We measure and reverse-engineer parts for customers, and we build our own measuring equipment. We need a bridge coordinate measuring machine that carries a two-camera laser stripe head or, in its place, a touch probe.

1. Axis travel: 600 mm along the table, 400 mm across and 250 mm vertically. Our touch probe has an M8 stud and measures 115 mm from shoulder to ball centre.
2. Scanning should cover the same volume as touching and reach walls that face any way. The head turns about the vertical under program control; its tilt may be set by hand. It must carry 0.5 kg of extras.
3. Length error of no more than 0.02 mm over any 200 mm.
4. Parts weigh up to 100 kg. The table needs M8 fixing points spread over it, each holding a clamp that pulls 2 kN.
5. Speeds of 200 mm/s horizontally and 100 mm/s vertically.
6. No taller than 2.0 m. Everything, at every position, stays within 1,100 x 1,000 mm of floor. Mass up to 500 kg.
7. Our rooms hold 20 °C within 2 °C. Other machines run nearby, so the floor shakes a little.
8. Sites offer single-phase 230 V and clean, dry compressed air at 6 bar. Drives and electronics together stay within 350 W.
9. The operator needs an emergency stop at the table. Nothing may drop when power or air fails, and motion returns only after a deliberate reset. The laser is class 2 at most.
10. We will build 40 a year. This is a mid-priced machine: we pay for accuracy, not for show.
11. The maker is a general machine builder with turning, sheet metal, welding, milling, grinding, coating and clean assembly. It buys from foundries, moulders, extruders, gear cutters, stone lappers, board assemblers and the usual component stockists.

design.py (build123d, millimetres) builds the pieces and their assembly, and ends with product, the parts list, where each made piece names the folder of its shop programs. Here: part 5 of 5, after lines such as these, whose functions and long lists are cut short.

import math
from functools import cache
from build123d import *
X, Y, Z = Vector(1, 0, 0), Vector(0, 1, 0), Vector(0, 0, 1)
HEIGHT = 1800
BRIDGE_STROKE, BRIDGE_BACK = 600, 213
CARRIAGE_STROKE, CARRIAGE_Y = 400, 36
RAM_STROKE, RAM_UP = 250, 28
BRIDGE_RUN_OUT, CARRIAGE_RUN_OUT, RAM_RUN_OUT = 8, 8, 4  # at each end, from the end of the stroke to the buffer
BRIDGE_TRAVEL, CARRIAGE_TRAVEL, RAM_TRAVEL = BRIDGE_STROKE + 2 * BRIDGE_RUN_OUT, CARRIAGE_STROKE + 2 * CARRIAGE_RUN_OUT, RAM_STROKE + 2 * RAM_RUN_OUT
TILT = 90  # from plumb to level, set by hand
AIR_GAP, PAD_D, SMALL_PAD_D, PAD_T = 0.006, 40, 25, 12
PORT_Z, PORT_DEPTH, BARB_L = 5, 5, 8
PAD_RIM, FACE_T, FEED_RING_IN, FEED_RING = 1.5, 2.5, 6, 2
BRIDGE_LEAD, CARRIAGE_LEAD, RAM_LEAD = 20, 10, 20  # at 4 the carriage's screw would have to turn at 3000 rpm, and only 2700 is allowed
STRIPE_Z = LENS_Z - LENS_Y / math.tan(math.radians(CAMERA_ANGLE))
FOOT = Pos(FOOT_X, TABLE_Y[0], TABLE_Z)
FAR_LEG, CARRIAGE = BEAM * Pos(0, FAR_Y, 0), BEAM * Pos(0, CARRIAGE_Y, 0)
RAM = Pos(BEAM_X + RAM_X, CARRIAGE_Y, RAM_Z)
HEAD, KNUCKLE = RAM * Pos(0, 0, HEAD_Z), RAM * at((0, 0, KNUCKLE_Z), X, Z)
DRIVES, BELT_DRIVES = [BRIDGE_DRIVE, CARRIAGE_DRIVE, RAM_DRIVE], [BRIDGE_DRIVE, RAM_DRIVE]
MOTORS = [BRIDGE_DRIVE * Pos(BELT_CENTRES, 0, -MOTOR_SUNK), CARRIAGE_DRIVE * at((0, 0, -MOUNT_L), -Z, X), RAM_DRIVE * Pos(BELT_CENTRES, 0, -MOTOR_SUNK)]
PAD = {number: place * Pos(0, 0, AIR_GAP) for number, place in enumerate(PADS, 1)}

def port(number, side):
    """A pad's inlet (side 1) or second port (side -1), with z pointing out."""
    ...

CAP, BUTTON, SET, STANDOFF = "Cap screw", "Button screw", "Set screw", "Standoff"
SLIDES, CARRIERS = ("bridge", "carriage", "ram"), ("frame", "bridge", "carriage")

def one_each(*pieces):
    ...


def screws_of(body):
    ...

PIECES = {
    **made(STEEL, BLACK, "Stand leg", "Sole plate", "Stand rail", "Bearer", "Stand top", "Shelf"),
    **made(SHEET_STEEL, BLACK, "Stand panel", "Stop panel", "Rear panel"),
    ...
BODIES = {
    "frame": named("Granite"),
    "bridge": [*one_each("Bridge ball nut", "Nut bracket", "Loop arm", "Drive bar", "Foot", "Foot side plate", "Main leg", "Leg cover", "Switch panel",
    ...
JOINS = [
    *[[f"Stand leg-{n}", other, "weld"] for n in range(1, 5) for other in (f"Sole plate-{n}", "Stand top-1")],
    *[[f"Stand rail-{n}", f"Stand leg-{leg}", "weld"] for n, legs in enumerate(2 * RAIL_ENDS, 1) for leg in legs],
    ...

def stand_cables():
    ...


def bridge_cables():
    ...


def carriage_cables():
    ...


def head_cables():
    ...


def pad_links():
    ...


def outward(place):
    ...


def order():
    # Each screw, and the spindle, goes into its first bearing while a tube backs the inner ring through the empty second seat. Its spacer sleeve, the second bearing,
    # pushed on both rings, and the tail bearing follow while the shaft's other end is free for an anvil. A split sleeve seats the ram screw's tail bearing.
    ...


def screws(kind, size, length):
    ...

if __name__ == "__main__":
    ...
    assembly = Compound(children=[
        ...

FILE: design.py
        *screws(BUTTON, 3, 6),  # Button screw M3x6
        *screws(BUTTON, 3, 8),  # Button screw M3x8
        *screws(BUTTON, 3, 12),  # Button screw M3x12
        *screws(BUTTON, 3, 14),  # Button screw M3x14
        *screws(BUTTON, 4, 6),  # Button screw M4x6
        *screws(BUTTON, 4, 8),  # Button screw M4x8
        *screws(BUTTON, 4, 10),  # Button screw M4x10
        *screws(BUTTON, 4, 16),  # Button screw M4x16
        *screws(BUTTON, 5, 10),  # Button screw M5x10
        *screws(BUTTON, 8, 20),  # Button screw M8x20
        *screws(CAP, 3, 10),  # Cap screw M3x10
        *screws(CAP, 3, 16),  # Cap screw M3x16
        *screws(CAP, 4, 16),  # Cap screw M4x16
        *screws(CAP, 4, 20),  # Cap screw M4x20
        *screws(CAP, 4, 25),  # Cap screw M4x25
        *screws(CAP, 4, 40),  # Cap screw M4x40
        *screws(CAP, 5, 16),  # Cap screw M5x16
        *screws(CAP, 5, 20),  # Cap screw M5x20
        *screws(CAP, 5, 25),  # Cap screw M5x25
        *screws(CAP, 5, 30),  # Cap screw M5x30
        *screws(CAP, 6, 16),  # Cap screw M6x16
        *screws(CAP, 6, 25),  # Cap screw M6x25
        *screws(CAP, 6, 35),  # Cap screw M6x35
        *screws(CAP, 6, 60),  # Cap screw M6x60
        *screws(CAP, 6, 80),  # Cap screw M6x80
        *screws(SET, 3, 5),  # Set screw M3x5
        *screws(SET, 4, 4),  # Set screw M4x4
        *screws(SET, 4, 8),  # Set screw M4x8
        *screws(SET, 4, 12),  # Set screw M4x12
        *screws(SET, 4, 20),  # Set screw M4x20
        *screws(SET, 5, 6),  # Set screw M5x6
        *screws(STANDOFF, 3, 8),  # Standoff M3x8
        *screws(STANDOFF, 3, 10),  # Standoff M3x10
        *screws(STANDOFF, 3, 35),  # Standoff M3x35
    ])

    def hinge(name, on, place):
        return {"name": name, "type": "hinge", "on": on, "moves": name, "at": list(place.position), "axis": list(outward(place))}

    def slide(name, on, place, axis, low, travel):
        return {"name": name, "type": "slide", "on": on, "moves": name, "at": list(place.position), "axis": list(axis), "range": [low, low + travel]}

    # The ranges run from buffer to buffer; the touch probe uses the whole strokes, 600 x 400 x 250, from the table up.
    # Keep-out zones of the controller with the scanner on, in the joints' values: the ram stays above -215 everywhere;
    #   with the carriage under -160 (foot and main leg) or over 135 (far leg), swivel and tilt stay at 0; under -160 the ram also stays above -150;
    #   tilted, the ram stays between -180 and -110, and the carriage between -130 and 100.
    slides = [slide("bridge", "frame", FOOT, X, -BRIDGE_BACK - BRIDGE_RUN_OUT, BRIDGE_TRAVEL),
              slide("carriage", "bridge", CARRIAGE, Y, -CARRIAGE_TRAVEL / 2 - CARRIAGE_Y, CARRIAGE_TRAVEL),
              slide("ram", "carriage", RAM, Z, RAM_UP + RAM_RUN_OUT - RAM_TRAVEL, RAM_TRAVEL)]
    tilt = {"name": "tilt", "type": "hinge", "on": "head", "moves": "scanner", "at": list(KNUCKLE.position), "axis": list(X), "range": [0, TILT],
            "after": {"ram": -110}, "holds_by": one_each("Head arm", "Knuckle")}
    product = {
        "name": "Bridge coordinate measuring machine with laser stripe head",
        "yearly": 40,
        "pieces": PIECES,
        "bodies": {body: names + screws_of(body) for body, names in BODIES.items()},
        "joins": JOINS,
        "joints": [*slides, {"name": "swivel", "type": "hinge", "on": "ram", "moves": "head", "at": list(RAM.position), "axis": list(Z), "range": [-180, 180]}, tilt,
                   *[hinge(f"{axis} screw", on, drive) for axis, on, drive in zip(SLIDES, CARRIERS, DRIVES)],
                   hinge("bridge rotor", "frame", MOTORS[0]), hinge("ram rotor", "carriage", MOTORS[2])],
        "stops": [{"joint": joint["name"], "at": end, "between": [striker, f"Buffer-{2 * k + n + 1}"]}
                  for k, (joint, striker) in enumerate(zip(slides, one_each("Nut bracket", "Rear plate", "Ram cap"))) for n, end in enumerate(joint["range"])]
                 + [{"joint": "tilt", "at": end, "between": one_each("Head arm", "Knuckle pin")} for end in tilt["range"]],
        "couples": [*[{"follows": f"{axis} screw", "drive": axis, "ratio": -360 / lead * outward(drive).dot(way), "unit": True,
                       "between": one_each(f"{axis.title()} ball screw", f"{axis.title()} ball nut")}
                      for axis, way, drive, lead in zip(SLIDES, (X, Y, Z), DRIVES, (BRIDGE_LEAD, CARRIAGE_LEAD, RAM_LEAD))],
                    *[{"follows": f"{axis} rotor", "drive": f"{axis} screw", "between": [f"Motor pulley-{n}", f"Screw pulley-{n}"], "belt": f"Belt-{n}"}
                      for n, axis in ((1, "bridge"), (2, "ram"))]],
        # Motor and screw give 180 N (bridge, ram), which the amplifiers hold to 150 N, and 90 N (carriage). The amplifiers trip on a following error.
        # Of 150 N, rotor and screw (12 kg at the slide) take 36, and the bridge's 39 kg take 114: 61 N m of pitch and at most 36 of yaw. On rail pads 120 apart
        #   that is 1010 N on the dovetail and 1220 N on the outer flank, of the 1300 N that they lift. In work, at 0.4 m/s2, the drive gives 20 N.
        # From 200 mm/s (1 J) the bridge's motor stops it in the 7 mm behind the limit switch; with the drives cut, the braking resistor leaves 0.3 J to the buffer (90 N).
        # The air cylinder carries ram and head at 0.17 MPa.
        "drives": [{"joint": "bridge", "by": ["Servo motor-1", "Servo rotor-1"], "rated": 100, "peak": 150, "speed": 200},
                   {"joint": "carriage", "by": ["Servo motor-2", "Servo rotor-2"], "rated": 60, "peak": 90, "speed": 200},
                   {"joint": "ram", "by": ["Ram motor-1", "Ram rotor-1"], "rated": 60, "peak": 150, "speed": 100, "brake": True},
                   {"joint": "swivel", "by": ["Swivel motor-1", "Swivel motor shaft-1"], "rated": 0.9, "peak": 1.2, "speed": 30}],
        "tools": [{"on": "Scanner housing-1", "at": list((HEAD * Pos(0, 0, STRIPE_Z)).position), "payload_kg": 0.5}],
        # Mains 230 V 2 A: fused, switched inlet -> power supply; earth -> its own screw on the shelf; a second one -> power supply and each panel.
        # 24 V 14.6 A: power supply -> interlock board. Its "logic" outlet (2 A fuse) feeds the controller, limit switches, lamps and cameras.
        # 24 V drives, 10 A fuse: through two force-guided relays in series, one on each contact of the stop button; the pressure switch and the controller's
        #   overtravel contact drop both. They hold themselves, and come back only by the reset button, and only if both have opened. Dropped, they put a braking
        #   resistor across the drives. They feed three servo amplifiers (2.3 A each at most), the stepper driver and, by a 1 A output, brake and laser.
        # 5 V 0.3 A: regulators on the junction boards, for readers and motor encoders; one on the laser board, for the laser.
        # Bridge motor with encoder, and its two limit switches: leads of their own, straight to the controller.
        # Power and signal trunks -> leg board: bridge reader, carriage motor with encoder, carriage limit switches, axis switches and lamps.
        # Leg board -> tower board: carriage and ram readers, ram motor with encoder, brake, ram limit switches.
        #   Swivel socket: stepper, its absolute encoder, and the ram's thermistor, by which the controller corrects z. The stepper has current only while it turns.
        #   Scanner socket: two 24 V rails, laser pulse, camera trigger, two coaxial videos (on through the PC socket to the frame grabber) and the probe pair.
        #   With the scanner off, its plug goes into the knuckle's socket -> centre contact -> touch probe; a touch latches the scales and stops the axes.
        # Scales and motor encoders are RS-422 pairs under a screen; each slide is homed on its scale's reference mark.
        # Air 0.55 MPa: air unit -> leg manifold -> bridge pads, and on to the tower manifold -> carriage and ram pads, balance regulator.
        "cables": stand_cables() + bridge_cables() + carriage_cables() + head_cables() + pad_links(),
        "order": order(),
        # The stripe lies along x and is swept by the carriage; turned by the swivel, it is swept by the bridge.
        "show": [{"move": {"bridge": 60, "carriage": -140, "ram": -90}, "seconds": 1.2},
                 {"move": {"carriage": 90}, "seconds": 1.6},
                 {"move": {"bridge": -130, "carriage": -40, "swivel": -90}, "seconds": 3},
                 {"move": {"bridge": 180}, "seconds": 2.1}],
        "carries": [{"on": ["Granite-1"], "newtons": 1000}],
        "spec": {"size": [None, None, HEIGHT], "grams": 400000, "volts": 230, "watts": 350, "mates": [["Table insert-1", "M8"]],
                 "flows": [{"of": "air", "bar": 5.5, "in": list((port(7, 1) * Pos(0, 0, BARB_L - 1)).position), "bore": 1,
                            "out": list((PAD[7] * Pos(0, PAD_D / 2 - FEED_RING_IN, FACE_T + FEED_RING / 2)).position)}]},
    }
